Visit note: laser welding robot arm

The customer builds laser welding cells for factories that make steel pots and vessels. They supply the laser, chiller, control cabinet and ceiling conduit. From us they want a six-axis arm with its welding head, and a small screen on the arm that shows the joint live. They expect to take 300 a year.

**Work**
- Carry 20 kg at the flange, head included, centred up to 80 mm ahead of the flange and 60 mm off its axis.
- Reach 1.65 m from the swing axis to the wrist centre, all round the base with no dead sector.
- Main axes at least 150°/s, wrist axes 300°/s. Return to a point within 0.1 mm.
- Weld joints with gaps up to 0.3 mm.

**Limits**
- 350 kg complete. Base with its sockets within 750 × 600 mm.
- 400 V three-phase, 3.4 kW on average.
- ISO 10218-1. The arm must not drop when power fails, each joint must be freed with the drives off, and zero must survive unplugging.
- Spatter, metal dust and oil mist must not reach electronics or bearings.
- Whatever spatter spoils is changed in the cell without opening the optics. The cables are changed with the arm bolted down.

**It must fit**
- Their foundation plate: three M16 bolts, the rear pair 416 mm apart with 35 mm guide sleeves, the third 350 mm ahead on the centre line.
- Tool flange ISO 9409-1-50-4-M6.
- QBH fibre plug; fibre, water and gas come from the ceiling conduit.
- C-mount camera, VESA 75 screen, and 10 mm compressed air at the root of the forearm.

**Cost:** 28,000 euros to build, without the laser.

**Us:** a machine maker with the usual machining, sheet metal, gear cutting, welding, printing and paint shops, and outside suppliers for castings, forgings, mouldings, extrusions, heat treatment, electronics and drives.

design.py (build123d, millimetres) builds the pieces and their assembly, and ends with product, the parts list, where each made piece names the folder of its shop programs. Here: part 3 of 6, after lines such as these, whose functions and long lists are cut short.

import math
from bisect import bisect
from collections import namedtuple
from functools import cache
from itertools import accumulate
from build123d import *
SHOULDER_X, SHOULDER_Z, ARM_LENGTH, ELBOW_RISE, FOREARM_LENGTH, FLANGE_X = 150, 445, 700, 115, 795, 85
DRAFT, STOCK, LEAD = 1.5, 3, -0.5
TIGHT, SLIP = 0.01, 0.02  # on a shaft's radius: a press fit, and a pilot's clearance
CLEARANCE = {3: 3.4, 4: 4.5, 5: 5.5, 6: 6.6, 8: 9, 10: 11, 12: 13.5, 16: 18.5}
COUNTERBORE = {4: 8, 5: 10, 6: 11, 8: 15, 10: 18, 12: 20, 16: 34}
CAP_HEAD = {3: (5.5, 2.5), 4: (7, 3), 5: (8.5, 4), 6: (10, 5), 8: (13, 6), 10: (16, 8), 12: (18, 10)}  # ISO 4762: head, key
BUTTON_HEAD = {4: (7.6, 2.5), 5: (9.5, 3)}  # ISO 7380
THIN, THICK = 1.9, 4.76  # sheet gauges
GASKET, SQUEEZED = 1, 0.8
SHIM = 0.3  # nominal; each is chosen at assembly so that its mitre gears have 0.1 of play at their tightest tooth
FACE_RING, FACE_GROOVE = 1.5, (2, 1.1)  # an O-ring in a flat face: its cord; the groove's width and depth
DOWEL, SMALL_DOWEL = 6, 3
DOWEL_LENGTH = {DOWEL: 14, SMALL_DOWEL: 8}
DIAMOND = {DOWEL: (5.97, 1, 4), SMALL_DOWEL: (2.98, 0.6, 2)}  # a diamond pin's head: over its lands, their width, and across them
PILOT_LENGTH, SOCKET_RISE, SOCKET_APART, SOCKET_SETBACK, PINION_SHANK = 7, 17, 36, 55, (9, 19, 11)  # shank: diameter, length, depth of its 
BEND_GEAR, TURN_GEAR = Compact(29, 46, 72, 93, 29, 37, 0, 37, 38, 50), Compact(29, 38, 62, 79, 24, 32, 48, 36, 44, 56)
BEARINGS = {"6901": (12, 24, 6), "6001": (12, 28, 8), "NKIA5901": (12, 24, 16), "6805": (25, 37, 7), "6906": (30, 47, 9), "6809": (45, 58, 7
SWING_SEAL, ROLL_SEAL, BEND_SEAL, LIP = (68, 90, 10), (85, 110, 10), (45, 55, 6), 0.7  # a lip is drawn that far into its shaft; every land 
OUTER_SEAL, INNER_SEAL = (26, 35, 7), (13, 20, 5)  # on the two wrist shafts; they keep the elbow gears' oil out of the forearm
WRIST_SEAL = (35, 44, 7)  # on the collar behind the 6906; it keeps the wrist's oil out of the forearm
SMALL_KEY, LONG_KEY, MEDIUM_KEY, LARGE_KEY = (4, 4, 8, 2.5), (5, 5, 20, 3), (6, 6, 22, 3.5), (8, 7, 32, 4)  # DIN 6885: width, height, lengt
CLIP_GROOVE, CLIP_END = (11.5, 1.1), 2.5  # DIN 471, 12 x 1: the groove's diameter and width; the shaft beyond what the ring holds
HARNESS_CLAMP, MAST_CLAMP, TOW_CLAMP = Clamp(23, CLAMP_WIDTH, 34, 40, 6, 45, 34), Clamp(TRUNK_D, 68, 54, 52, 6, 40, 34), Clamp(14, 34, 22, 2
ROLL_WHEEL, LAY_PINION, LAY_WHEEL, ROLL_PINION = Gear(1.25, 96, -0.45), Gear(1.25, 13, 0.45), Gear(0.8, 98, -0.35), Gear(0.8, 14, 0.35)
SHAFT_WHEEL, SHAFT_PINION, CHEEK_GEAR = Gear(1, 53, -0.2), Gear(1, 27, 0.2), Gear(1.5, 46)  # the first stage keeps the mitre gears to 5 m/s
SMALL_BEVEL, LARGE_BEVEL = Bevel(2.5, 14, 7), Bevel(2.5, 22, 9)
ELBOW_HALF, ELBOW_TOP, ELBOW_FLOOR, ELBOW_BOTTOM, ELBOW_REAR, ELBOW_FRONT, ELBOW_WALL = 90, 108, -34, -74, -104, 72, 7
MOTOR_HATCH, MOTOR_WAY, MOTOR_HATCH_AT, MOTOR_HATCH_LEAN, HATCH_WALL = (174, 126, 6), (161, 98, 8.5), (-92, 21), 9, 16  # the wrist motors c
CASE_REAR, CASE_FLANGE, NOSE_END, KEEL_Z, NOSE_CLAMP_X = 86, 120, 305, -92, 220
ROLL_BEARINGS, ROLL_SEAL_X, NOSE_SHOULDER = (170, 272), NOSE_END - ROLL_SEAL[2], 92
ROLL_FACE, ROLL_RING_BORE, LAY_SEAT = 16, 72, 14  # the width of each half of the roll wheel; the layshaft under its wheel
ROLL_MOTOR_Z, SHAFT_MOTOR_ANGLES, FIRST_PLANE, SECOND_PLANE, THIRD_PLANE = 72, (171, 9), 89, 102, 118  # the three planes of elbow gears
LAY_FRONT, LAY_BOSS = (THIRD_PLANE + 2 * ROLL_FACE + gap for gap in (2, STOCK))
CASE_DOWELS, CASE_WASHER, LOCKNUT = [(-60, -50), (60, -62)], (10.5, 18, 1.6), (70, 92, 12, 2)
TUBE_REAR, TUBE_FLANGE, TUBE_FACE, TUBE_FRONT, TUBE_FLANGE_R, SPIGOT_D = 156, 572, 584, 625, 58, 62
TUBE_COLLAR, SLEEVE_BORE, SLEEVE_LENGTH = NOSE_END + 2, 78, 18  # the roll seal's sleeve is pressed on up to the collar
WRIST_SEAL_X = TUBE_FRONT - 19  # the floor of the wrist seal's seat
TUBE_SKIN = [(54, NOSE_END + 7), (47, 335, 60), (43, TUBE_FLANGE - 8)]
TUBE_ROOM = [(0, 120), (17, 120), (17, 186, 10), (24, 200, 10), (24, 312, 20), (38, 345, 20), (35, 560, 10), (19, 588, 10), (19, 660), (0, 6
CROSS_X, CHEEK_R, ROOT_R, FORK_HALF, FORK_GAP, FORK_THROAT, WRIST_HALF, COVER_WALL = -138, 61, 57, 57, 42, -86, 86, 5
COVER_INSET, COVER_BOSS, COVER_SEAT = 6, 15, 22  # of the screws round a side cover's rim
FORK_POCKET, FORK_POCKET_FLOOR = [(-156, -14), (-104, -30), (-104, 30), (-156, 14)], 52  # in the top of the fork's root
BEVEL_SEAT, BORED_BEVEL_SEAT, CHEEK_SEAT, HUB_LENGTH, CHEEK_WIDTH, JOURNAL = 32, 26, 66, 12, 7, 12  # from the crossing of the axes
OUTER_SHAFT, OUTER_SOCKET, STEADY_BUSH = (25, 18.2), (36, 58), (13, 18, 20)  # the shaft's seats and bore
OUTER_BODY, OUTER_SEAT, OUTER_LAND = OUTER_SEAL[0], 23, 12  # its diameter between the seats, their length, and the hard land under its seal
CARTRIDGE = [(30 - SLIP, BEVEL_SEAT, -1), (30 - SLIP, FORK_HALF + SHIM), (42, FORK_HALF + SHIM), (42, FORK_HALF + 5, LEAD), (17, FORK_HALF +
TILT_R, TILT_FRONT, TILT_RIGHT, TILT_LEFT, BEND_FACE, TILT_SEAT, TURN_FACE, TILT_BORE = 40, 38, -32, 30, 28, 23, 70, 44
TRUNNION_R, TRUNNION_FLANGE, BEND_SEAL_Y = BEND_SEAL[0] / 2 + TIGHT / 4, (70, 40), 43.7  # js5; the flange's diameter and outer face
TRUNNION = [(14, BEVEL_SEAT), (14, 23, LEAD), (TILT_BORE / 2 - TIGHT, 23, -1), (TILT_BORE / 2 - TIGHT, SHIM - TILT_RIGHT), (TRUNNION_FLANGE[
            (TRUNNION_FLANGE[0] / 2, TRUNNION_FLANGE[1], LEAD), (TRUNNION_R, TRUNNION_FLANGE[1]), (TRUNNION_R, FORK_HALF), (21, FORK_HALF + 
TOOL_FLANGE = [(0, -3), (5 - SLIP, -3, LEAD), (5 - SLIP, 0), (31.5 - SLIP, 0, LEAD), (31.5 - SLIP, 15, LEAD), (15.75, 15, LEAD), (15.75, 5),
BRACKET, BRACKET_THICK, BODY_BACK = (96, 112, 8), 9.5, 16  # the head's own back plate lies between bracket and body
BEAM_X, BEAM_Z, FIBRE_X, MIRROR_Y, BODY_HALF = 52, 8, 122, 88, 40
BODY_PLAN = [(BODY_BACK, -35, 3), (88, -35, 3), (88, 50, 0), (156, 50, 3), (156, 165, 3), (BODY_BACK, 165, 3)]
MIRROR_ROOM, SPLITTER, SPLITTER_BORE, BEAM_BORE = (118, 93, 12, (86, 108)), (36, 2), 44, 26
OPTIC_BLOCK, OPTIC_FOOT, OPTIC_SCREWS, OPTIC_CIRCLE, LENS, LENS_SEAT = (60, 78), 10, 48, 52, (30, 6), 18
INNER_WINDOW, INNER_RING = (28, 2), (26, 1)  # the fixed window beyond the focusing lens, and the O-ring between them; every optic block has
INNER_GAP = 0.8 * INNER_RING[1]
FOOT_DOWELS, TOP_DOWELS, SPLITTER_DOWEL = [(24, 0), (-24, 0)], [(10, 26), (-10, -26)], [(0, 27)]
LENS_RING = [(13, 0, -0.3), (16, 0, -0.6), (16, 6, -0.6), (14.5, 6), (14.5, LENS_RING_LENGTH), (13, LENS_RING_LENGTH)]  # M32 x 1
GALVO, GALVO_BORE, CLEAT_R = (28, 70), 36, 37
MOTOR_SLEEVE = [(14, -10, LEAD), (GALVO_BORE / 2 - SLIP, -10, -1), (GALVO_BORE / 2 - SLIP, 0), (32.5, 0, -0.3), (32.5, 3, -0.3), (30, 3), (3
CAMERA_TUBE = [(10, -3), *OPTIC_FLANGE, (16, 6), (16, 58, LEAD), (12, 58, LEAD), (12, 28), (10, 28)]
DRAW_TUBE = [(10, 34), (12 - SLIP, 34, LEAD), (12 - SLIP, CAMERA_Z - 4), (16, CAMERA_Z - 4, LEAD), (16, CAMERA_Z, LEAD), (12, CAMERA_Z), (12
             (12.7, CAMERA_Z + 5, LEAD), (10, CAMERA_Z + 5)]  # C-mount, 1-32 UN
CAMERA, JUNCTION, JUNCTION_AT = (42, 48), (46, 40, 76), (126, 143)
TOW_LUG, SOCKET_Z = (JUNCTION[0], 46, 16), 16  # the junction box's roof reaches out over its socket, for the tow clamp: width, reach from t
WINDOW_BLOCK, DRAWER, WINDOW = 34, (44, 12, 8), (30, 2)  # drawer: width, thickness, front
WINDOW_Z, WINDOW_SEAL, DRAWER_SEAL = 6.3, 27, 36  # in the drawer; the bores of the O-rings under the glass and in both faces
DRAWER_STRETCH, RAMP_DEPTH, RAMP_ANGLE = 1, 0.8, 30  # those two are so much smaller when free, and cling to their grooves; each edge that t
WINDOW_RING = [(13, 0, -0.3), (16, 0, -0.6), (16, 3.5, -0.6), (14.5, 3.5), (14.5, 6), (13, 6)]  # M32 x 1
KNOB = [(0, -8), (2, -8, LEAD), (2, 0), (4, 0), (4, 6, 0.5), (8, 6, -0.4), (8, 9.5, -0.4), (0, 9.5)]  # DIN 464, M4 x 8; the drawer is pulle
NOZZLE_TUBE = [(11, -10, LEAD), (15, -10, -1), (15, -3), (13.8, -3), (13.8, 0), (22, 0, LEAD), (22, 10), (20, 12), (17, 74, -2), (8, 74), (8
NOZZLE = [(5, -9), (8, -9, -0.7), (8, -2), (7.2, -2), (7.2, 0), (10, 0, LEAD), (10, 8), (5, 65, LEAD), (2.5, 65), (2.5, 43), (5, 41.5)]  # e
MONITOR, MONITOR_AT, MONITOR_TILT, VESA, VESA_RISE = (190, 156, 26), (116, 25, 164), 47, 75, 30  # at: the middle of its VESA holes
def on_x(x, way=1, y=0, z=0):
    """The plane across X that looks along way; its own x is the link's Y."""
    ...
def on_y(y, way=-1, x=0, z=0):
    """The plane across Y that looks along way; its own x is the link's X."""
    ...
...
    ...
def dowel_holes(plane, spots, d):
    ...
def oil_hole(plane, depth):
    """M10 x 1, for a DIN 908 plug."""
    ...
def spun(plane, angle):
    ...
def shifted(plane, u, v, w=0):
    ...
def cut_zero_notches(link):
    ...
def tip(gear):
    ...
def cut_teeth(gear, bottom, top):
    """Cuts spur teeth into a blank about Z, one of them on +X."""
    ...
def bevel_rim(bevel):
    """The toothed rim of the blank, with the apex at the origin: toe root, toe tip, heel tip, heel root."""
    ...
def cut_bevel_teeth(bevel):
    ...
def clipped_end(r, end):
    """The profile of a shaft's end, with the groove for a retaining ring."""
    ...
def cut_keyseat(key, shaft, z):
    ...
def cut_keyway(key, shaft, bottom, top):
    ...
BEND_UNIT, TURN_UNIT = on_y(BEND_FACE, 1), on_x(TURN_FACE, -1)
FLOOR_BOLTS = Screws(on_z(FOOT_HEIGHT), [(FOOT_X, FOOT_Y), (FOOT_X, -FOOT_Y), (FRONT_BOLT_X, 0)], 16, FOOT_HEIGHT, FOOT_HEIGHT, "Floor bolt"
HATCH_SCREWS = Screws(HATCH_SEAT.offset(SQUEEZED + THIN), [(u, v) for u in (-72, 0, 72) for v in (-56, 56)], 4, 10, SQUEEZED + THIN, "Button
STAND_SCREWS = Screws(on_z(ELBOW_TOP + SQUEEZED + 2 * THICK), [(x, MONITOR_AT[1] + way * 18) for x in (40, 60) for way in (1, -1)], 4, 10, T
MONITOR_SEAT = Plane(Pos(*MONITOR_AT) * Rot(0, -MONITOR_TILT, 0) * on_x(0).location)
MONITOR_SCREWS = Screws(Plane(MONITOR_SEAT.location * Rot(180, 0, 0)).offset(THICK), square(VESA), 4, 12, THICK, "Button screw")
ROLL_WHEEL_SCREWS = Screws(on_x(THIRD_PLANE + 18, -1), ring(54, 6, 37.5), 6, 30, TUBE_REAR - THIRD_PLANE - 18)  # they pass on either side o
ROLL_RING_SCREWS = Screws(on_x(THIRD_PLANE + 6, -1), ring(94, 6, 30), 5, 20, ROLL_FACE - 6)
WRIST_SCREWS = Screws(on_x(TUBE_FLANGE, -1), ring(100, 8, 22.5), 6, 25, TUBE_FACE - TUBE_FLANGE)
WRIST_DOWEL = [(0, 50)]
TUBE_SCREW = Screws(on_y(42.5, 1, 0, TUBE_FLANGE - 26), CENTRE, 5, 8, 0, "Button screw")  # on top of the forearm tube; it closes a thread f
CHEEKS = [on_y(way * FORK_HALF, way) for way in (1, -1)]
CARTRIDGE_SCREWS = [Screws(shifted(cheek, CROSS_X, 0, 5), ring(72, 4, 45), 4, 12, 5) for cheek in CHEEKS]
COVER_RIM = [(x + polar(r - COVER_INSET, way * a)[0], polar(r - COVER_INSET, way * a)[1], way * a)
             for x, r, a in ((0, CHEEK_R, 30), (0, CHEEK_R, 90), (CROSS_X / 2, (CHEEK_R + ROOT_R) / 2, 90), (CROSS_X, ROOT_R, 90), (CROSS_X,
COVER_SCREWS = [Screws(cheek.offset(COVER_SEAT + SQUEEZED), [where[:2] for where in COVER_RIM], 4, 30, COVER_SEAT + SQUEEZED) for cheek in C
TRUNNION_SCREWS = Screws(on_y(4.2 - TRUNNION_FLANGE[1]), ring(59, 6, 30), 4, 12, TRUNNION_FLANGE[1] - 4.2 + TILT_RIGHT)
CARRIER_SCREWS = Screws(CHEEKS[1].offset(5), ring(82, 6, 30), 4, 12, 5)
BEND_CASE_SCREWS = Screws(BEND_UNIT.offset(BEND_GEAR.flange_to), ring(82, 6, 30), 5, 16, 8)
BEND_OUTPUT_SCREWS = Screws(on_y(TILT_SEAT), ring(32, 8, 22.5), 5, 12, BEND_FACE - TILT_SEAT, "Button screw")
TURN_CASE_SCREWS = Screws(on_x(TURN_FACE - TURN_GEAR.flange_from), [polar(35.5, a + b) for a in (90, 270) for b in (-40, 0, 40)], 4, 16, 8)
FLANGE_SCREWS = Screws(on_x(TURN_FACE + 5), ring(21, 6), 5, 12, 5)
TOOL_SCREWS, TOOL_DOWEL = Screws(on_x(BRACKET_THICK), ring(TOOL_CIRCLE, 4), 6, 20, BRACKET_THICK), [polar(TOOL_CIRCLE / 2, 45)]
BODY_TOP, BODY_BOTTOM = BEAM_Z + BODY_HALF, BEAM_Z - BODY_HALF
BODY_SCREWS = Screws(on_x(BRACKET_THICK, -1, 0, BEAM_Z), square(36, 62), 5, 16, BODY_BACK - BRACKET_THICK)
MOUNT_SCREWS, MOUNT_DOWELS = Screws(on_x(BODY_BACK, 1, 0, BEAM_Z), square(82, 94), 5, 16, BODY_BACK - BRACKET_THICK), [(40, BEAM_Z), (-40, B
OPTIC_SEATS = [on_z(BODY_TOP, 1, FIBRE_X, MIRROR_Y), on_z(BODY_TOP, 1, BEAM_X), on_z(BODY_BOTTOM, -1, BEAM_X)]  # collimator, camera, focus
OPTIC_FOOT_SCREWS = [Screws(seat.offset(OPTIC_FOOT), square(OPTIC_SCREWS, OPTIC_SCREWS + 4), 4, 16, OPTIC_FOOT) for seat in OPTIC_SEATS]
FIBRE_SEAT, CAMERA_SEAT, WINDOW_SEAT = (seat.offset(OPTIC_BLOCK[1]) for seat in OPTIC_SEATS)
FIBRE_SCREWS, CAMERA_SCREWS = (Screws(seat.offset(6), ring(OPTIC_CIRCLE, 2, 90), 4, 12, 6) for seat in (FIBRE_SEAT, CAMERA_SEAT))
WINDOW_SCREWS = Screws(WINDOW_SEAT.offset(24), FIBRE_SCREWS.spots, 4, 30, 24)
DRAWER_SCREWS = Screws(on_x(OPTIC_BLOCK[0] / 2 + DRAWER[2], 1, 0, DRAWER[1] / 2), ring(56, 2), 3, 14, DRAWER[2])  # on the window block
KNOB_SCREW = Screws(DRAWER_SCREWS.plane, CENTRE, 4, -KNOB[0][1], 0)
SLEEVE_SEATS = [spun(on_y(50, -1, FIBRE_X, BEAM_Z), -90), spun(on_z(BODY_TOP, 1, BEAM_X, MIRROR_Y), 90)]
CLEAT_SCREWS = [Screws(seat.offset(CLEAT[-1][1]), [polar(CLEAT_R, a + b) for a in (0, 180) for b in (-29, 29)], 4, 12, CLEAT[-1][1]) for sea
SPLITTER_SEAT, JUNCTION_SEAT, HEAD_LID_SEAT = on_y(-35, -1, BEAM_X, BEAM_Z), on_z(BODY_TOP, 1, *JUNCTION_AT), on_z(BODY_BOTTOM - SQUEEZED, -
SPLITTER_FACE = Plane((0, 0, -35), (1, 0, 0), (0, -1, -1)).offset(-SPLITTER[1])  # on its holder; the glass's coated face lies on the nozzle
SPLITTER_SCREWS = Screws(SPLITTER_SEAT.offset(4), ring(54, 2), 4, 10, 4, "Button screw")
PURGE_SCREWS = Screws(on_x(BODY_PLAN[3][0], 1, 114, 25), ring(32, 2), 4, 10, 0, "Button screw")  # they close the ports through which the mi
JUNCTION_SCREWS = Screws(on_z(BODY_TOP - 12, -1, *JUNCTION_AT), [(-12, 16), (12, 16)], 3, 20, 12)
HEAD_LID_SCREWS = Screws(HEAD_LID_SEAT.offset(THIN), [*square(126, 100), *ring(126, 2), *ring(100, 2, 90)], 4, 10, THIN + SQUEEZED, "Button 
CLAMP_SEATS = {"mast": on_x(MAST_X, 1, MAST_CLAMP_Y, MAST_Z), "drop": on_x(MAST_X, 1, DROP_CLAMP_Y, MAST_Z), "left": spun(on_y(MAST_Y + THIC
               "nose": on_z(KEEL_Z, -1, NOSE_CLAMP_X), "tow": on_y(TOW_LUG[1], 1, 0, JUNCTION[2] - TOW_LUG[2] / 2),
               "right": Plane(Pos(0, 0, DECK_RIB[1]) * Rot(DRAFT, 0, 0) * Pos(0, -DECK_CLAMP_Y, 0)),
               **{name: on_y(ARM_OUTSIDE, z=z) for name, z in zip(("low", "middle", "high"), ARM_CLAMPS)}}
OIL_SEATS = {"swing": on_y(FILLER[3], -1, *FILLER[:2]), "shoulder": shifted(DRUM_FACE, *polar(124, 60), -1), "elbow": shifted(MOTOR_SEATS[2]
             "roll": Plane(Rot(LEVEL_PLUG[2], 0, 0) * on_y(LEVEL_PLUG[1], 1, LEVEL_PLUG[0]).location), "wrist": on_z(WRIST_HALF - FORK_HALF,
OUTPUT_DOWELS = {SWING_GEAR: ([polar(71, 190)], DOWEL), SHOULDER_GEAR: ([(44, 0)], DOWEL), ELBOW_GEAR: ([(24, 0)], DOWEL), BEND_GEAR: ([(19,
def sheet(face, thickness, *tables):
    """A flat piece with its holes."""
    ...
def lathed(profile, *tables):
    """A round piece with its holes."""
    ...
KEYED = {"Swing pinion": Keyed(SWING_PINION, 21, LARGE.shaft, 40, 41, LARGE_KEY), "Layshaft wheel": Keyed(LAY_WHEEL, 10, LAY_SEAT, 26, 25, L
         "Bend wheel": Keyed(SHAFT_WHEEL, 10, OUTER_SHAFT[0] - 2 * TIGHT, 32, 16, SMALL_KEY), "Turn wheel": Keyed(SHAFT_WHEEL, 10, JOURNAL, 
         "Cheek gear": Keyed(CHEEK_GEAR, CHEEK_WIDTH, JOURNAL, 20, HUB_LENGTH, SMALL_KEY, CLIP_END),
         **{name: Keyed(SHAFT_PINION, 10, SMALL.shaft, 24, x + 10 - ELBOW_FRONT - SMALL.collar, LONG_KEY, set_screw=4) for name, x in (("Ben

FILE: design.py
@cache
def make_hatch_gasket():
    with BuildPart() as gasket:
        prism(plate(*MOTOR_HATCH), Plane.XY, GASKET)
        prism(plate(*MOTOR_WAY), Plane.XY, GASKET, mode=Mode.SUBTRACT)
        drill(drilled(on_z(GASKET), HATCH_SCREWS.spots, CLEARANCE[4], GASKET))
    return gasket.part


SEAT_R = {name: outer_seat(name) / 2 for name in BEARINGS}
RING_SEAT_R, OUTER_SEAL_SEAT = ROLL_RING_BORE / 2 - TIGHT, (8, 8 + OUTER_SEAL[2])
ROLL_WHEEL_BLANK = [(SEAT_R["6805"], 0, LEAD), (RING_SEAT_R, 0, LEAD), (RING_SEAT_R, ROLL_FACE), (tip(ROLL_WHEEL), ROLL_FACE, LEAD), (tip(ROLL_WHEEL), 2 * ROLL_FACE, LEAD), (35, 2 * ROLL_FACE, 2), (35, 38, LEAD),
                    (20 - SLIP, 38), (20 - SLIP, 42, LEAD), (15.5, 42), (15.5, OUTER_SEAL_SEAT[1]), (OUTER_SEAL[1] / 2, OUTER_SEAL_SEAT[1]), (OUTER_SEAL[1] / 2, OUTER_SEAL_SEAT[0], LEAD),
                    (SEAT_R["6805"], OUTER_SEAL_SEAT[0])]
ROLL_RING_BLANK, RING_SCREWS = tube(ROLL_RING_BORE, 2 * tip(ROLL_WHEEL), 0, ROLL_FACE, LEAD), ROLL_RING_SCREWS.seen_from(on_x(THIRD_PLANE))
ROLL_WHEEL_HOLES = [ROLL_WHEEL_SCREWS.seen_from(on_x(THIRD_PLANE)).seats(18), ROLL_WHEEL_SCREWS.seen_from(on_x(THIRD_PLANE)).clear(), RING_SCREWS.threads(ROLL_FACE)]
ROLL_RING_HOLES = [RING_SCREWS.seats(6), RING_SCREWS.clear()]


@cache
def make_roll_wheel():
    with BuildPart() as wheel:
        turned(ROLL_WHEEL_BLANK)
        drill(*ROLL_WHEEL_HOLES)
        cut_teeth(ROLL_WHEEL, ROLL_FACE, 2 * ROLL_FACE)
    return wheel.part


@cache
def make_roll_wheel_ring():
    """The second half of the split roll wheel. It is turned until the halves bear on opposite flanks of the layshaft, and locked through the bore of motor 5."""
    with BuildPart() as half:
        turned(ROLL_RING_BLANK)
        drill(*ROLL_RING_HOLES)
        cut_teeth(ROLL_WHEEL, 0, ROLL_FACE)
    return half.part


SHANK_R, PIN_R, LAY_SEAT_R = JOURNAL / 2 + TIGHT / 2, JOURNAL / 2 + 1.5 * TIGHT, LAY_SEAT / 2 + TIGHT  # k5 for the bearings, r6 in the fork, n6 in the wheel
LAYSHAFT_X, LAYSHAFT_KEY = CASE_REAR - 8, 21.5
LAYSHAFT_TEETH, LAY_JOURNAL = (SECOND_PLANE + 10 - LAYSHAFT_X, LAY_FRONT - 1 - LAYSHAFT_X), LAY_FRONT - LAYSHAFT_X
LAYSHAFT = [(0, 0), (SHANK_R, 0, LEAD), (SHANK_R, 8), (LAY_SEAT_R, 8, -0.3), (LAY_SEAT_R, LAYSHAFT_TEETH[0]), *((tip(LAY_PINION), z, -0.3) for z in LAYSHAFT_TEETH), (7, LAYSHAFT_TEETH[1]), (7, LAY_JOURNAL),
            (SHANK_R, LAY_JOURNAL), (SHANK_R, LAY_JOURNAL + 16, LEAD), (0, LAY_JOURNAL + 16)]

@cache
def make_layshaft():
    with BuildPart() as shaft:
        turned(LAYSHAFT)
        cut_keyseat(LONG_KEY, LAY_SEAT, LAYSHAFT_KEY)
        cut_teeth(LAY_PINION, *LAYSHAFT_TEETH)
    return shaft.part


@cache
def make_layshaft_wheel():
    return KEYED["Layshaft wheel"].make()


@cache
def make_bend_wheel():
    return KEYED["Bend wheel"].make()


@cache
def make_turn_wheel():
    return KEYED["Turn wheel"].make()


ROLL_SHANK_R, ROLL_PINION_WIDTH, CROSS_PIN = (PINION_SHANK[0] + TIGHT) / 2, 12.5, (3, 12)
ROLL_PINION_BLANK = [(0, -PINION_SHANK[1]), (ROLL_SHANK_R, -PINION_SHANK[1], LEAD), (ROLL_SHANK_R, 0), (tip(ROLL_PINION), 0, -0.3), (tip(ROLL_PINION), ROLL_PINION_WIDTH, -0.3), (0, ROLL_PINION_WIDTH)]
ROLL_PINION_HOLES = [drilled(on_x(ROLL_SHANK_R + 0.1, z=-PINION_SHANK[2]), CENTRE, CROSS_PIN[0], PINION_SHANK[0] + 0.3)]


@cache
def make_roll_pinion():
    """Its shank is pressed into the motor's shaft up to the teeth, with the shaft backed up at its collar, and pinned."""
    with BuildPart() as pinion:
        turned(ROLL_PINION_BLANK)
        drill(*ROLL_PINION_HOLES)
        cut_teeth(ROLL_PINION, 0, ROLL_PINION_WIDTH)
    return pinion.part


@cache
def make_bend_pinion():
    return KEYED["Bend pinion"].make()


@cache
def make_turn_pinion():
    return KEYED["Turn pinion"].make()


# ---- Forearm
JOURNAL_R, SPIGOT_R, RING_GROOVE = LOCKNUT[0] / 2, SPIGOT_D / 2 - SLIP, (590, 2.65, 1.5)
SLEEVE_SEAT_R = SLEEVE_BORE / 2 + 3 * TIGHT
SEAL_SLEEVE = [(SLEEVE_BORE / 2, 0), (ROLL_SEAL[0] / 2 - 1, 0), (ROLL_SEAL[0] / 2, 3), (ROLL_SEAL[0] / 2, SLEEVE_LENGTH, -0.3), (SLEEVE_BORE / 2, SLEEVE_LENGTH, LEAD)]
TUBE_REAR_END = [(JOURNAL_R, TUBE_REAR, -1.5), (JOURNAL_R, 169), (JOURNAL_R - 1.6, 169), (JOURNAL_R - 1.6, 173), (JOURNAL_R, 173), (JOURNAL_R, ROLL_BEARINGS[0] + 19),
                 (JOURNAL_R - 0.3, ROLL_BEARINGS[0] + 21), (JOURNAL_R - 0.3, ROLL_BEARINGS[1] - 5), (JOURNAL_R + TIGHT / 2, ROLL_BEARINGS[1] - 3), (JOURNAL_R + TIGHT / 2, ROLL_BEARINGS[1] + 16),
                 (SLEEVE_SEAT_R, ROLL_BEARINGS[1] + 16, LEAD), (SLEEVE_SEAT_R, TUBE_COLLAR), (54, TUBE_COLLAR, LEAD)]  # the rear seat is h5, the front one k5, with a relief between
ROLL_SPACER = tube(LOCKNUT[0] + 0.2, 76, 0, ROLL_BEARINGS[1] - ROLL_BEARINGS[0] - 16, -0.3)
TUBE_FRONT_END = [(43, TUBE_FLANGE), (TUBE_FLANGE_R, TUBE_FLANGE), (TUBE_FLANGE_R, TUBE_FACE, LEAD), (SPIGOT_R, TUBE_FACE), (SPIGOT_R, RING_GROOVE[0]), (SPIGOT_R - RING_GROOVE[2], RING_GROOVE[0]),
                  (SPIGOT_R - RING_GROOVE[2], sum(RING_GROOVE[:2])), (SPIGOT_R, sum(RING_GROOVE[:2])), (SPIGOT_R, TUBE_FRONT, -1)]
TUBE_REAR_SEAT = [(16, TUBE_REAR + 5), (20, TUBE_REAR + 5), (20, TUBE_REAR, LEAD)]
TUBE_FRONT_SEAT = [(SEAT_R["6906"], TUBE_FRONT, LEAD), (SEAT_R["6906"], TUBE_FRONT - 9), (WRIST_SEAL[1] / 2, TUBE_FRONT - 9, LEAD), (WRIST_SEAL[1] / 2, WRIST_SEAL_X), (18, WRIST_SEAL_X)]
RETAINING_COLLAR = [(15, 0), (16.5, 0), (WRIST_SEAL[0] / 2, 2), (WRIST_SEAL[0] / 2, 14), (16.5, 16), (15, 16)]  # IR 30 x 35 x 16; its ramp leads the wrist seal's lip on
TUBE_HOLES = [ROLL_WHEEL_SCREWS.seen_from(on_x(0)).threads(), drilled(on_z(TUBE_FACE), WRIST_SCREWS.spots, CLEARANCE[6], WRIST_SCREWS.grip), reamed(on_z(TUBE_FACE), WRIST_DOWEL, DOWEL, WRIST_SCREWS.grip, True)]
TUBE_TOP_HOLES = [TUBE_SCREW.seats(2), TUBE_SCREW.threads(8)]


@cache
def make_forearm_tube():
    with BuildPart() as forearm:
        turned([*TUBE_REAR_SEAT, *TUBE_REAR_END, *TUBE_SKIN, *TUBE_FRONT_END, *TUBE_FRONT_SEAT])
        turned(TUBE_ROOM, mode=Mode.SUBTRACT)
        cut_zero_notches("tube")
        drill(*TUBE_HOLES, *TUBE_TOP_HOLES)
    return forearm.part


@cache
def make_seal_sleeve():
    """The hard land of the roll seal, with a ramp for its lip."""
    return lathed(SEAL_SLEEVE)


@cache
def make_roll_spacer():
    """The locknut clamps it between the inner rings; its length, faced to suit the gear case, sets the preload."""
    return lathed(ROLL_SPACER)


CROSSING, INNER_X = FOREARM_LENGTH + CROSS_X, CASE_REAR - 6
OUTER_LENGTH, INNER_LENGTH = CROSSING - OUTER_SOCKET[0] - SECOND_PLANE, CROSSING - BORED_BEVEL_SEAT + HUB_LENGTH - INNER_X
OUTER_KEYS, INNER_KEYS = (11, OUTER_LENGTH - 17), (12.5, INNER_LENGTH - HUB_LENGTH / 2)


def shouldered(bore, seat, body, length, rear, front):
    """The profile of a shaft with a seat and a shoulder at each end; bore, seat and body are radii."""
    return [(bore, 0), (seat, 0), (seat, rear), (body, rear), (body, length - front), (seat, length - front), (seat, length), (bore, length)]


INNER_SEAL_SEAT = [(OUTER_SHAFT[1] / 2, INNER_SEAL[2]), (INNER_SEAL[1] / 2, INNER_SEAL[2]), (INNER_SEAL[1] / 2, 0, LEAD)]
OUTER_PROFILE = INNER_SEAL_SEAT + shouldered(OUTER_SHAFT[1] / 2, (OUTER_SHAFT[0] + TIGHT) / 2, OUTER_BODY / 2, OUTER_LENGTH, OUTER_SEAT, OUTER_SEAT)[1:]
INNER_PROFILE = shouldered(0, SHANK_R, STEADY_BUSH[0] / 2 - 1.5 * SLIP, INNER_LENGTH, FIRST_PLANE + 10 - INNER_X, HUB_LENGTH + 6)


@cache
def make_outer_shaft():
    with BuildPart() as shaft:
        turned(OUTER_PROFILE)
        for z in OUTER_KEYS:
            cut_keyseat(SMALL_KEY, OUTER_SHAFT[0], z)
    return shaft.part


@cache
def make_inner_shaft():
    """It runs at up to 2,500 rpm; a bush half way along the outer shaft keeps it from whirling."""
    with BuildPart() as shaft:
        turned(INNER_PROFILE)
        for z in INNER_KEYS:
            cut_keyseat(SMALL_KEY, JOURNAL, z)
    return shaft.part


# ---- Wrist
FORK_REAR, COVER_HEIGHT = TUBE_FACE - FOREARM_LENGTH, WRIST_HALF - FORK_HALF + 2


@cache
def fork_skin():
    with BuildPart() as fork:
        slab(lozenge(CHEEK_R + 1.5, ROOT_R + 1.5, CROSS_X), Plane.XZ, FORK_HALF + STOCK)
        turned([(0, FORK_REAR - 8), (TUBE_FLANGE_R, FORK_REAR - 8), (TUBE_FLANGE_R, FORK_REAR + 30, 80), (46, CROSS_X + 20), (0, CROSS_X + 20)], spun(on_x(0), 90))
        ridge(on_x(FORK_REAR, -1), (0, 1, 0), 4)
    return fork.part


@cache
def fork_room():
    with BuildPart() as room:
        prism(plate(170, 2 * FORK_GAP, 12, (FORK_THROAT + 85, 0)), on_z(-80), 160)
    with BuildPart() as passage:
        rod(52, on_y(90, x=CROSS_X), 180)
        rod(50, on_x(CROSS_X, -1), CROSS_X - FORK_REAR + 30)
    return [room.part, passage.part]


FORK_HOLES = [*(bored(shifted(cheek, CROSS_X, 0), 60, FORK_HALF) for cheek in CHEEKS), bored(on_x(FORK_REAR, -1), SPIGOT_D, CROSS_X - FORK_REAR - 14),
              *(bored(cheek, BEND_GEAR.body, FORK_HALF - FORK_GAP) for cheek in CHEEKS), CARRIER_SCREWS.threads(),
              *(reamed(cheek, [(CROSS_X / 2, 0)], JOURNAL, FORK_HALF - FORK_GAP, True) for cheek in CHEEKS), BEND_CASE_SCREWS.threads(),
              *(screws.threads() for screws in CARTRIDGE_SCREWS + COVER_SCREWS), WRIST_SCREWS.seen_from(on_z(0, x=FOREARM_LENGTH)).threads(),
              reamed(on_x(FORK_REAR, -1, *WRIST_DOWEL[0]), CENTRE, DOWEL, 8)]


@cache
def make_wrist_fork():
    with BuildPart() as fork:
        add(fork_skin())
        add(fork_room(), mode=Mode.SUBTRACT)
        for face in (*CHEEKS, on_x(FORK_REAR, -1)):
            trim(face)
        prism(outline(FORK_POCKET, 7), on_z(FORK_POCKET_FLOOR), 12, mode=Mode.SUBTRACT)
        cut_zero_notches("fork")
        drill(*FORK_HOLES)
    return fork.part


@cache
def side_cover_skin():
    with BuildPart() as cover:
        prism(lozenge(CHEEK_R, ROOT_R, CROSS_X), on_z(-2), COVER_HEIGHT, 2)
        fillet(cover.edges().group_by(Axis.Z)[-1], 11)
    return cover.part


@cache
def side_cover_room():
    with BuildPart() as room:
        prism(lozenge(CHEEK_R - COVER_WALL, ROOT_R - COVER_WALL, CROSS_X), on_z(-2), COVER_HEIGHT - COVER_WALL, 2)
        fillet(room.edges().group_by(Axis.Z)[-1], 6)
        for x, y, angle in COVER_RIM:
            prism(plate(2 * COVER_BOSS, COVER_BOSS, 7, (COVER_BOSS / 2, 0)), spun(on_z(COVER_HEIGHT - 2, 1, x, y), angle), -COVER_HEIGHT - 1, 2, Mode.SUBTRACT)
    return room.part


SIDE_SCREWS = COVER_SCREWS[0].seen_from(CHEEKS[0].offset(SQUEEZED))
SIDE_COVER_HOLES = [spotfaced(SIDE_SCREWS.plane, SIDE_SCREWS.spots, 10, COVER_HEIGHT - 2 - COVER_SEAT), SIDE_SCREWS.clear(), *oil_hole(OIL_SEATS["wrist"], COVER_WALL)]


@cache
def make_side_cover():
    with BuildPart() as cover:
        add(side_cover_skin())
        add(side_cover_room(), mode=Mode.SUBTRACT)
        trim(on_z(0, -1))
        drill(*SIDE_COVER_HOLES)
    return cover.part


@cache
def make_cheek_gasket():
    with BuildPart() as gasket:
        prism(lozenge(CHEEK_R, ROOT_R, CROSS_X), Plane.XY, GASKET)
        prism(lozenge(CHEEK_R - COVER_WALL, ROOT_R - COVER_WALL, CROSS_X), Plane.XY, GASKET, mode=Mode.SUBTRACT)
        for x, y, angle in COVER_RIM:
            prism(outline([(-6.5, -6.5, 6), (3, -6.5), (3, 6.5), (-6.5, 6.5, 6)]), spun(on_z(0, 1, x, y), angle), GASKET)
        drill(drilled(on_z(GASKET), SIDE_SCREWS.spots, CLEARANCE[4], GASKET))
    return gasket.part


HUB_KEY = (HUB_LENGTH - CLIP_END) / 2
SHANK_END, SHANK_KEY = CHEEK_SEAT + HUB_LENGTH, CHEEK_SEAT + HUB_KEY


def shanked(bevel):
    """The blank of a mitre gear in one piece with its shaft."""
    rim = bevel_rim(bevel)
    return [(0, rim[0][1]), *rim, (9.5, rim[3][1]), (9.5, BEVEL_SEAT), (SHANK_R, BEVEL_SEAT), *clipped_end(SHANK_R, SHANK_END)]


def bevel_shaft(bevel):
    with BuildPart() as gear:
        turned(shanked(bevel))
        cut_keyseat(SMALL_KEY, JOURNAL, SHANK_KEY)
        cut_bevel_teeth(bevel)
    return gear.part


@cache
def make_small_bevel_shaft():
    return bevel_shaft(SMALL_BEVEL)


@cache
def make_large_bevel_shaft():
    return bevel_shaft(LARGE_BEVEL)


SMALL_RIM, LARGE_RIM = bevel_rim(SMALL_BEVEL), bevel_rim(LARGE_BEVEL)
SMALL_BEVEL_BLANK = [(JOURNAL / 2, SMALL_RIM[0][1]), *SMALL_RIM, (10, SMALL_RIM[3][1]), (10, BORED_BEVEL_SEAT, -0.3), (JOURNAL / 2, BORED_BEVEL_SEAT, -0.3)]
LARGE_BEVEL_BLANK = [(SEAT_R["6901"], LARGE_RIM[0][1], LEAD), *LARGE_RIM, (18, LARGE_RIM[3][1]), (18, BEVEL_SEAT), (15 + TIGHT / 2, BEVEL_SEAT), (15 + TIGHT / 2, OUTER_SOCKET[1], LEAD),
                     (OUTER_SHAFT[0] / 2 - TIGHT, OUTER_SOCKET[1], -0.3), (OUTER_SHAFT[0] / 2 - TIGHT, OUTER_SOCKET[0]), (10.5, OUTER_SOCKET[0]), (10.5, BEVEL_SEAT), (SEAT_R["6901"], BEVEL_SEAT)]
DRIVE_SLOT = Plane((11, 0, OUTER_SOCKET[1]), (0, 0, 1), (1, 0, 0))  # takes the outer shaft's key


@cache
def make_small_bevel_gear():
    with BuildPart() as gear:
        turned(SMALL_BEVEL_BLANK)
        cut_keyway(SMALL_KEY, JOURNAL, 0, BORED_BEVEL_SEAT)
        cut_bevel_teeth(SMALL_BEVEL)
    return gear.part


@cache
def make_large_bevel_gear():
    with BuildPart() as gear:
        turned(LARGE_BEVEL_BLANK)
        prism(slot(18, SMALL_KEY[0]), DRIVE_SLOT, 5, mode=Mode.SUBTRACT)
        cut_bevel_teeth(LARGE_BEVEL)
    return gear.part


@cache
def make_cheek_gear():
    return KEYED["Cheek gear"].make()


IDLER = [(SEAT_R["6901"], 0, -0.3), (tip(CHEEK_GEAR), 0, -0.3), (tip(CHEEK_GEAR), CHEEK_WIDTH, -0.3), (10.5, CHEEK_WIDTH), (10.5, 6), (SEAT_R["6901"], 6)]
IDLER_PIN = [(0, -14), (PIN_R, -14, LEAD), (PIN_R, 0), (9, 0, -0.3), (9, 14, -0.3), (SHANK_R, 14), *clipped_end(SHANK_R, 20 + CLIP_END)]
TWO_SEATS = [(SEAT_R["6901"], CHEEK_SEAT, -0.3), (SEAT_R["6901"], CHEEK_SEAT - 6), (10.5, CHEEK_SEAT - 6), (10.5, BEVEL_SEAT + 6), (SEAT_R["6901"], BEVEL_SEAT + 6), (SEAT_R["6901"], BEVEL_SEAT, -0.3)]
CARTRIDGE_HOLES = [CARTRIDGE_SCREWS[0].seen_from(on_y(0, 1, CROSS_X)).clear()]


@cache
def make_idler_gear():
    with BuildPart() as gear:
        turned(IDLER)
        cut_teeth(CHEEK_GEAR, 0, CHEEK_WIDTH)
    return gear.part


@cache
def make_idler_pin():
    return lathed(IDLER_PIN)


@cache
def make_bearing_cartridge():
    return lathed(CARTRIDGE + TWO_SEATS, *CARTRIDGE_HOLES)


def shim(inside, outside, screws):
    return lathed(tube(inside, outside, 0, SHIM), drilled(on_z(SHIM), screws.spots, CLEARANCE[screws.size], SHIM))


@cache
def make_cartridge_shim():
    return shim(60.5, 84, CARTRIDGE_SCREWS[0])


@cache
def make_trunnion_shim():
    return shim(TILT_BORE + 0.5, TRUNNION_FLANGE[0], TRUNNION_SCREWS)


TRUNNION_HOLES = [TRUNNION_SCREWS.seen_from(on_y(0)).seats(4.2), TRUNNION_SCREWS.seen_from(on_y(0)).clear()]
CARRIER = [(25, FORK_GAP), (BEND_GEAR.body / 2 - TIGHT, FORK_GAP, -1), (BEND_GEAR.body / 2 - TIGHT, FORK_HALF), (46, FORK_HALF), (46, FORK_HALF + 5, LEAD), (SEAT_R["6809"] + 0.5, FORK_HALF + 5),
           (SEAT_R["6809"] + 0.5, FORK_HALF + 1), (SEAT_R["6809"], FORK_HALF), (SEAT_R["6809"], FORK_HALF - 7), (BEND_SEAL[1] / 2, FORK_HALF - 7, -0.3), (BEND_SEAL[1] / 2, BEND_SEAL_Y), (25, BEND_SEAL_Y)]
CARRIER_HOLES = [CARRIER_SCREWS.seen_from(on_y(0)).clear(), tapped(on_z(FORK_HALF + 5), ring(82, 2), 4, 5, through=True)]  # two screws in these threads draw it out, with its bearing


@cache
def make_trunnion():
    return lathed(TRUNNION + TWO_SEATS, *TRUNNION_HOLES)


@cache
def make_seal_carrier():
    """It holds the trunnion's bearing and lip seal in the right cheek."""
    return lathed(CARRIER, *CARRIER_HOLES)


def tilt_outline():
    return outline([(TILT_FRONT, -TILT_R, 1), (TILT_FRONT, TILT_R, 1), (-TILT_R, TILT_R, TILT_R - 2), (-TILT_R, -TILT_R, TILT_R - 2)])


TILT_HOLES = [bored(on_y(TILT_RIGHT), TILT_BORE, TILT_SEAT - TILT_RIGHT), bored(on_y(TILT_LEFT, 1), BEND_GEAR.output, TILT_LEFT - BEND_FACE),
              drilled(BEND_UNIT, BEND_OUTPUT_SCREWS.spots, CLEARANCE[5], BEND_OUTPUT_SCREWS.grip), bored(on_x(TILT_FRONT), TURN_GEAR.pilot, 5), recessed(on_x(TILT_FRONT - 5), 42, 25),
              TURN_CASE_SCREWS.threads(), TRUNNION_SCREWS.threads(), reamed(BEND_UNIT, *OUTPUT_DOWELS[BEND_GEAR], BEND_OUTPUT_SCREWS.grip, True)]


@cache
def make_tilt_housing():
    with BuildPart() as housing:
        prism(tilt_outline(), on_y(TILT_LEFT), TILT_LEFT - TILT_RIGHT)
        cut_zero_notches("tilt")
        drill(*TILT_HOLES)
    return housing.part


TOOL_FLANGE_HOLES = [FLANGE_SCREWS.seen_from(on_x(TURN_FACE)).clear(), tapped(on_z(FLANGE_X - TURN_FACE), TOOL_SCREWS.spots, 6, FLANGE_X - TURN_FACE, through=True),
                     reamed(on_z(FLANGE_X - TURN_FACE), TOOL_DOWEL, DOWEL, 7), reamed(on_z(FLANGE_SCREWS.grip), [(u, -v) for u, v in OUTPUT_DOWELS[TURN_GEAR][0]], SMALL_DOWEL, FLANGE_SCREWS.grip, True)]


@cache
def make_tool_flange():
    with BuildPart() as flange:
        turned(TOOL_FLANGE)
        cut_zero_notches("flange")
        drill(*TOOL_FLANGE_HOLES)
    return flange.part


# ---- Welding head
BRACKET_SPIGOT = (31.5 - 2 * SLIP, 4)
BRACKET_HOLES = [TOOL_SCREWS.clear(), reamed(on_x(BRACKET_THICK), TOOL_DOWEL + MOUNT_DOWELS, DOWEL, BRACKET_THICK, True), MOUNT_SCREWS.threads(BRACKET_THICK),
                 spotfaced(on_x(BRACKET_THICK - 5.5, 1, 0, BEAM_Z), BODY_SCREWS.spots, COUNTERBORE[5], 5.5)]
BACK_PLATE_HOLES = [drilled(MOUNT_SCREWS.plane, MOUNT_SCREWS.spots + BODY_SCREWS.spots, CLEARANCE[5], MOUNT_SCREWS.grip), drilled(on_x(BODY_BACK), TOOL_SCREWS.spots, COUNTERBORE[6], MOUNT_SCREWS.grip),
                    reamed(on_x(BODY_BACK), MOUNT_DOWELS, DOWEL, MOUNT_SCREWS.grip, True)]


@cache
def make_head_bracket():
    with BuildPart() as bracket:
        prism(plate(*BRACKET, (0, BEAM_Z)), on_x(0), BRACKET_THICK)
        turned([(0, 0), (BRACKET_SPIGOT[0] / 2, 0), (BRACKET_SPIGOT[0] / 2, BRACKET_SPIGOT[1], LEAD), (0, BRACKET_SPIGOT[1])], on_x(0, -1))
        drill(*BRACKET_HOLES)
    return bracket.part


@cache
def make_head_back_plate():
    with BuildPart() as back:
        prism(plate(*BRACKET, (0, BEAM_Z)), on_x(BRACKET_THICK), BODY_BACK - BRACKET_THICK)
        drill(*BACK_PLATE_HOLES)
    return back.part


BODY_HOLES = [bored(SPLITTER_SEAT, SPLITTER_BORE, 62), drilled(SPLITTER_SEAT.offset(-62), CENTRE, 24, 37), recessed(OPTIC_SEATS[0], BEAM_BORE, 13), recessed(OPTIC_SEATS[1], BEAM_BORE, 26),
              recessed(OPTIC_SEATS[2], BEAM_BORE, 26), *(bored(seat, GALVO_BORE, 14) for seat in SLEEVE_SEATS), *(screws.threads() for screws in CLEAT_SCREWS), BODY_SCREWS.threads(),
              *(screws.threads() for screws in OPTIC_FOOT_SCREWS), *(dowel_holes(seat, FOOT_DOWELS, SMALL_DOWEL) for seat in OPTIC_SEATS), SPLITTER_SCREWS.threads(),
              dowel_holes(SPLITTER_SEAT, SPLITTER_DOWEL, SMALL_DOWEL), PURGE_SCREWS.threads(11),
              drilled(JUNCTION_SEAT, [(u, -v) for u, v in JUNCTION_SCREWS.spots], CLEARANCE[3], 12), drilled(JUNCTION_SEAT, CENTRE, 20, 12), HEAD_LID_SCREWS.threads()]


@cache
def make_head_body():
    with BuildPart() as body:
        prism(outline(BODY_PLAN), on_z(BODY_BOTTOM), 2 * BODY_HALF)
        prism(plate(*MIRROR_ROOM), on_z(BODY_BOTTOM), 2 * BODY_HALF - 12, mode=Mode.SUBTRACT)
        drill(*BODY_HOLES)
    return body.part


HEAD_LID = (138, 112, 4)


@cache
def make_head_lid():
    return sheet(plate(*HEAD_LID), THIN, HEAD_LID_SCREWS.seen_from(HEAD_LID_SEAT).clear())


@cache
def make_head_gasket():
    with BuildPart() as gasket:
        prism(plate(*HEAD_LID), Plane.XY, GASKET)
        prism(plate(MIRROR_ROOM[0] - 2, MIRROR_ROOM[1] - 2, MIRROR_ROOM[2]), Plane.XY, GASKET, mode=Mode.SUBTRACT)
        drill(drilled(on_z(GASKET), HEAD_LID_SCREWS.spots, CLEARANCE[4], GASKET))
    return gasket.part


RAMP_RUN, RAMP_R, RAMP_HALF = RAMP_DEPTH / math.tan(math.radians(RAMP_ANGLE)), 4.5, DRAWER_SEAL / 2
RAMP_X = OPTIC_BLOCK[0] / 2 + RAMP_R - RAMP_RUN


def cut_ramps(face):
    """The lead-ins for the drawer's O-rings: at the mouth of its way, and round the beam's bore."""
    extrude(spun(shifted(face, RAMP_X, 0), 90) * slot(2 * (RAMP_HALF + RAMP_R), 2 * RAMP_R), 2 * RAMP_DEPTH, -face.z_dir, taper=90 - RAMP_ANGLE, mode=Mode.SUBTRACT)
    turned([(0, 0), (BEAM_BORE / 2 + RAMP_RUN, 0), (BEAM_BORE / 2 - RAMP_RUN, -2 * RAMP_DEPTH), (0, -2 * RAMP_DEPTH)], face, Mode.SUBTRACT)


OPTIC_NOTCHES = [(30, 30, 6.5, at) for at in square(OPTIC_SCREWS + 19, OPTIC_SCREWS + 23)]
OPTIC_HOLES = [recessed(on_z(0, -1), LENS[0] + 0.1, LENS_SEAT), tapped(on_z(0, -1), CENTRE, 32, 8, 1), bored(on_z(OPTIC_BLOCK[1]), BEAM_BORE, OPTIC_BLOCK[1] - LENS_SEAT),
               recessed(on_z(0, -1), INNER_WINDOW[0] + 0.1, LENS_SEAT + INNER_GAP + INNER_WINDOW[1]),
               drilled(on_z(0, -1), OPTIC_FOOT_SCREWS[0].spots, CLEARANCE[4], OPTIC_FOOT), FIBRE_SCREWS.seen_from(OPTIC_SEATS[0]).threads(),
               dowel_holes(on_z(0, -1), FOOT_DOWELS, SMALL_DOWEL), dowel_holes(on_z(OPTIC_BLOCK[1]), TOP_DOWELS, SMALL_DOWEL)]


@cache
def make_optic_block():
    with BuildPart() as block:
        prism(plate(OPTIC_BLOCK[0], OPTIC_BLOCK[0] + 4, 3), Plane.XY, OPTIC_BLOCK[1])
        for notch in OPTIC_NOTCHES:
            prism(plate(*notch), on_z(OPTIC_FOOT), OPTIC_BLOCK[1], mode=Mode.SUBTRACT)
        drill(*OPTIC_HOLES)
        cut_ramps(on_z(OPTIC_BLOCK[1]))
    return block.part


LENS_RING_HOLES = [spotfaced(on_z(2, -1), ring(28.4, 2), 1.2, 2)]  # for a pin spanner


@cache
def make_lens_ring():
    return lathed(LENS_RING, *LENS_RING_HOLES)


@cache
def make_window_ring():
    return lathed(WINDOW_RING, *LENS_RING_HOLES)


SLEEVE_HOLES = [tapped(on_x(30, z=30), CENTRE, 5, 17, through=True)]
CAMERA_TUBE_HOLES = [CAMERA_SCREWS.seen_from(CAMERA_SEAT).clear(), *(tapped(seat, CENTRE, 4, 5, through=True) for seat in (on_x(16, z=50), on_y(-16, z=50)))]


@cache
def make_motor_sleeve():
    """It is turned from outside, with its scanner, until the pilot beam stands in the middle of the nozzle; four cleats then lock its collar."""
    return lathed(MOTOR_SLEEVE, *SLEEVE_HOLES)


@cache
def make_camera_tube():
    return lathed(CAMERA_TUBE, *CAMERA_TUBE_HOLES)


@cache
def make_draw_tube():
    """It slides 5 each way to focus the camera, and turns to set the picture upright; two set screws lock it."""
    return lathed(DRAW_TUBE)


SPLITTER_HOLDER = [(0, -54), (SPLITTER_BORE / 2 - SLIP, -54, LEAD), (SPLITTER_BORE / 2 - SLIP, 0), (32, 0), (32, 4, LEAD), (0, 4)]

SPLITTER_HOLES = [SPLITTER_SCREWS.seen_from(SPLITTER_SEAT).clear(), drilled(on_y(SPLITTER_BORE / 2, 1, 0, -35), CENTRE, 20, 34), reamed(on_z(4), SPLITTER_DOWEL, SMALL_DOWEL, 4, True)]


@cache
def make_splitter_holder():
    with BuildPart() as holder:
        turned(SPLITTER_HOLDER)
        drill(*SPLITTER_HOLES)
        prism(plate(60, 70, 0), SPLITTER_FACE, 40, mode=Mode.SUBTRACT)
    return holder.part


JUNCTION_ROOM, JUNCTION_ROOF = (38, 28, 8.5, (0, 2)), (TOW_LUG[0], TOW_LUG[1] + JUNCTION[1] / 2, 4, (0, TOW_LUG[1] / 2 - JUNCTION[1] / 4))
JUNCTION_HOLES = [JUNCTION_SCREWS.seen_from(JUNCTION_SEAT).threads(), tapped(on_y(JUNCTION[1] / 2, 1, 0, SOCKET_Z), CENTRE, 16, 5, 1.5, True),
                  clamp_screws(CLAMP_SEATS["tow"], TOW_CLAMP).threads()]


@cache
def make_junction_box():
    with BuildPart() as box:
        prism(plate(*JUNCTION[:2], 4), Plane.XY, JUNCTION[2])
        prism(plate(*JUNCTION_ROOF), on_z(JUNCTION[2]), -TOW_LUG[2])
        prism(plate(*JUNCTION_ROOM), Plane.XY, JUNCTION[2] - 16, mode=Mode.SUBTRACT)
        drill(*JUNCTION_HOLES)
    return box.part


DRAWER_WAY, DRAWER_WAY_DEPTH, GAS_SEAT = (70, DRAWER[0] + 0.2, 7, (34.9 - DRAWER[0] / 2, 0)), DRAWER[1] + 0.1, on_y(-OPTIC_BLOCK[0] / 2 - 5, -1, -9, 18)
WINDOW_HOLES = [recessed(on_z(WINDOW_BLOCK), BEAM_BORE, WINDOW_BLOCK - DRAWER[1]), tapped(on_z(WINDOW_BLOCK), CENTRE, 30, 12, 1.5), WINDOW_SCREWS.seen_from(WINDOW_SEAT).seats(10),
                WINDOW_SCREWS.seen_from(WINDOW_SEAT).clear(), DRAWER_SCREWS.threads(), dowel_holes(on_z(0, -1), [(u, -v) for u, v in TOP_DOWELS], SMALL_DOWEL),
                tapped(GAS_SEAT, CENTRE, 5, 6), drilled(GAS_SEAT, CENTRE, 3, 29)]


@cache
def make_window_block():
    with BuildPart() as block:
        prism(plate(OPTIC_BLOCK[0], OPTIC_BLOCK[0] + 10, 3), Plane.XY, WINDOW_BLOCK)
        prism(plate(*DRAWER_WAY), Plane.XY, DRAWER_WAY_DEPTH, mode=Mode.SUBTRACT)
        drill(*WINDOW_HOLES)
        cut_ramps(on_z(DRAWER_WAY_DEPTH, -1))
    return block.part


def drawer_outline():
    front, half = OPTIC_BLOCK[0] / 2, DRAWER[0] / 2
    side = [(-half, -half, 8), (front - 7, -half, 0), (front - 7, 3.5 - half, 3.3), (front, 3.5 - half, 3.3), (front, -34, 1), (front + DRAWER[2], -34, 3)]
    return outline([*side, *((x, -y, r) for x, y, r in reversed(side))])


WINDOW_SHOULDER, DRAWER_FACES = WINDOW_Z + WINDOW[1] + 0.8 * FACE_RING, [on_z(0, -1), on_z(DRAWER[1])]
DRAWER_HOLES = [recessed(on_z(0, -1), WINDOW[0] + 0.1, WINDOW_SHOULDER), tapped(on_z(0, -1), CENTRE, 32, 4, 1), recessed(on_z(WINDOW_SHOULDER, -1), BEAM_BORE, DRAWER[1] - WINDOW_SHOULDER)]
DRAWER_FRONT_HOLES = [DRAWER_SCREWS.clear(), KNOB_SCREW.threads()]


@cache
def make_window_drawer():
    with BuildPart() as drawer:
        prism(drawer_outline(), Plane.XY, DRAWER[1])
        for face in DRAWER_FACES:
            turned(tube(DRAWER_SEAL, DRAWER_SEAL + 2 * FACE_GROOVE[0], -FACE_GROOVE[1], 0), face, Mode.SUBTRACT)
        drill(*DRAWER_HOLES, *DRAWER_FRONT_HOLES)
    return drawer.part


@cache
def make_nozzle_tube():
    return lathed(NOZZLE_TUBE)


@cache
def make_nozzle():
    return lathed(NOZZLE)


STAND_BEND, STAND_NECK, STAND_PLATE, STAND_REAR, STAND_Z = 5, 60, 92, 30, ELBOW_TOP + SQUEEZED + THICK
STAND_SLOPE = (MONITOR_AT[2] - STAND_Z) / math.cos(math.radians(MONITOR_TILT))  # from the fold's corner to the middle of the VESA holes
STAND_CORNER = MONITOR_AT[0] + STAND_SLOPE * math.sin(math.radians(MONITOR_TILT))


@cache
def make_monitor_stand():
    """A foot on the motor cover, folded back to a VESA 75 plate."""
    up, out = Vector(*polar(1, 90 + MONITOR_TILT)), Vector(*polar(THICK, MONITOR_TILT))
    end = Vector(STAND_CORNER, STAND_Z) + up * STAND_SLOPE
    inside = STAND_CORNER - THICK / math.tan(math.radians(90 - MONITOR_TILT) / 2)
    side = [(STAND_REAR, STAND_Z), (STAND_CORNER, STAND_Z, STAND_BEND + THICK), (end.X, end.Y), (end.X - out.X, end.Y - out.Y), (inside, STAND_Z + THICK, STAND_BEND), (STAND_REAR, STAND_Z + THICK)]
    with BuildPart() as stand:
        prism(outline(side), on_y(MONITOR_AT[1] + STAND_NECK / 2), STAND_NECK)
        prism(plate(STAND_PLATE, STAND_PLATE, 6), MONITOR_SEAT, -THICK)
        drill(MONITOR_SCREWS.clear(), STAND_SCREWS.clear())
    return stand.part


# ---- Bought parts
def hexagon(across):
    return outline(ring(across / math.cos(math.pi / 6), 6))


@cache
def make_screw(size, length, head="Screw"):
    """ISO 4762 cap screws, ISO 7380 button screws and ISO 4026 set screws."""
    shank, r = [(0, -length), (size / 2, -length, -min(0.6, 0.12 * size)), (size / 2, 0)], size / 2
    if head == "Button screw":
        (across, key), top = BUTTON_HEAD[size], 0.55 * size
        crown = [(across / 2, 0), (across / 2, 0.15 * top), (0.45 * across, 0.4 * top), (0.25 * across, top)]
    elif head == "Set screw":
        key, top, crown = r, 0, []
    else:
        (across, key), top = CAP_HEAD[size], size
        crown = [(across / 2, 0), (across / 2, top, -0.1 * size)]
    with BuildPart() as screw:
        turned([*shank, *crown, (0, top)])
        prism(hexagon(key), on_z(top), -0.55 * (top or size), mode=Mode.SUBTRACT)
    return screw.part


@cache
def make_drawer_knob():
    (r, under, _), top = KNOB[5], KNOB[-1][1]
    with BuildPart() as knob:
        turned(KNOB)
        drill(drilled(on_z(top), ring(2 * r + 0.4, 24, 7.5), 1.1, top - under))
    return knob.part


@cache
def make_floor_bolt():
    """A hexagon head on a thick captive washer."""
    r = FLOOR_BOLTS.size / 2
    with BuildPart() as bolt:
        turned([(0, -FLOOR_BOLTS.length), (r, -FLOOR_BOLTS.length, LEAD), (r, 0), (15, 0), (15, 3, LEAD), (0, 3)])
        prism(hexagon(24), on_z(3), 10)
    return bolt.part


@cache
def make_ring(inside, outside, width, edge=0.0):
    return lathed(tube(inside, outside, 0, width, edge))


@cache
def make_diamond_pin(d):
    """A round m6 shank below, and above it a head that is relieved but for two lands."""
    half, r, head, land, waist = (size / 2 for size in (DOWEL_LENGTH[d], d + TIGHT, *DIAMOND[d]))
    with BuildPart() as pin:
        turned([(0, -half), (r, -half, LEAD), (r, 0), (head, 0), (head, half, LEAD), (0, half)])
        for way in (1, -1):
            relief = [(land, head), (waist, 0), (land, -head), (d, -head), (d, head)]
            prism(outline([(way * x, y) for x, y in relief]), Plane.XY, half, mode=Mode.SUBTRACT)
    return pin.part


@cache
def make_o_ring(bore, cord):
    with BuildPart() as seal:
        Torus((bore + cord) / 2, cord / 2)
    return seal.part


@cache
def make_retaining_collar():
    return lathed(RETAINING_COLLAR)


@cache
def make_lip_seal(shaft, outside, width):
    r, rim = shaft / 2, outside / 2
    wall = min(1.5, 0.3 * (rim - r))
    return lathed([(r + wall, 0), (rim, 0, LEAD), (rim, width, LEAD), (rim - wall, width), (rim - wall, wall), (r + 2 * wall, wall), (r + wall + 0.5, width - 1), (r - LIP, width - 1), (r - LIP, width - 2)])


def race(name):
    bore, outside, _ = BEARINGS[name]
    return bore + 0.32 * (outside - bore)


def ball_row(name, play=0):
    r, middle, depth = race(name) / 2, BEARINGS[name][2] / 2, 1 + play
    return [(r, middle + depth), (r - depth, middle + depth), (r - depth, middle - depth), (r, middle - depth)] if name == "6001" else []


@cache
def make_inner_ring(name):
    bore, _, width = BEARINGS[name]
    return lathed([(bore / 2, 0), (bore / 2, width), (race(name) / 2, width), *ball_row(name, SLIP), (race(name) / 2, 0)])


@cache
def make_outer_ring(name):
    bore, outside, width = BEARINGS[name]
    r, shield = race(name) / 2, (bore + 0.74 * (outside - bore)) / 2
    return lathed([(r, 0.3), (shield, 0.3), (shield, 0), (outside / 2, 0), (outside / 2, width), (shield, width), (shield, width - 0.3), (r, width - 0.3), *ball_row(name)])
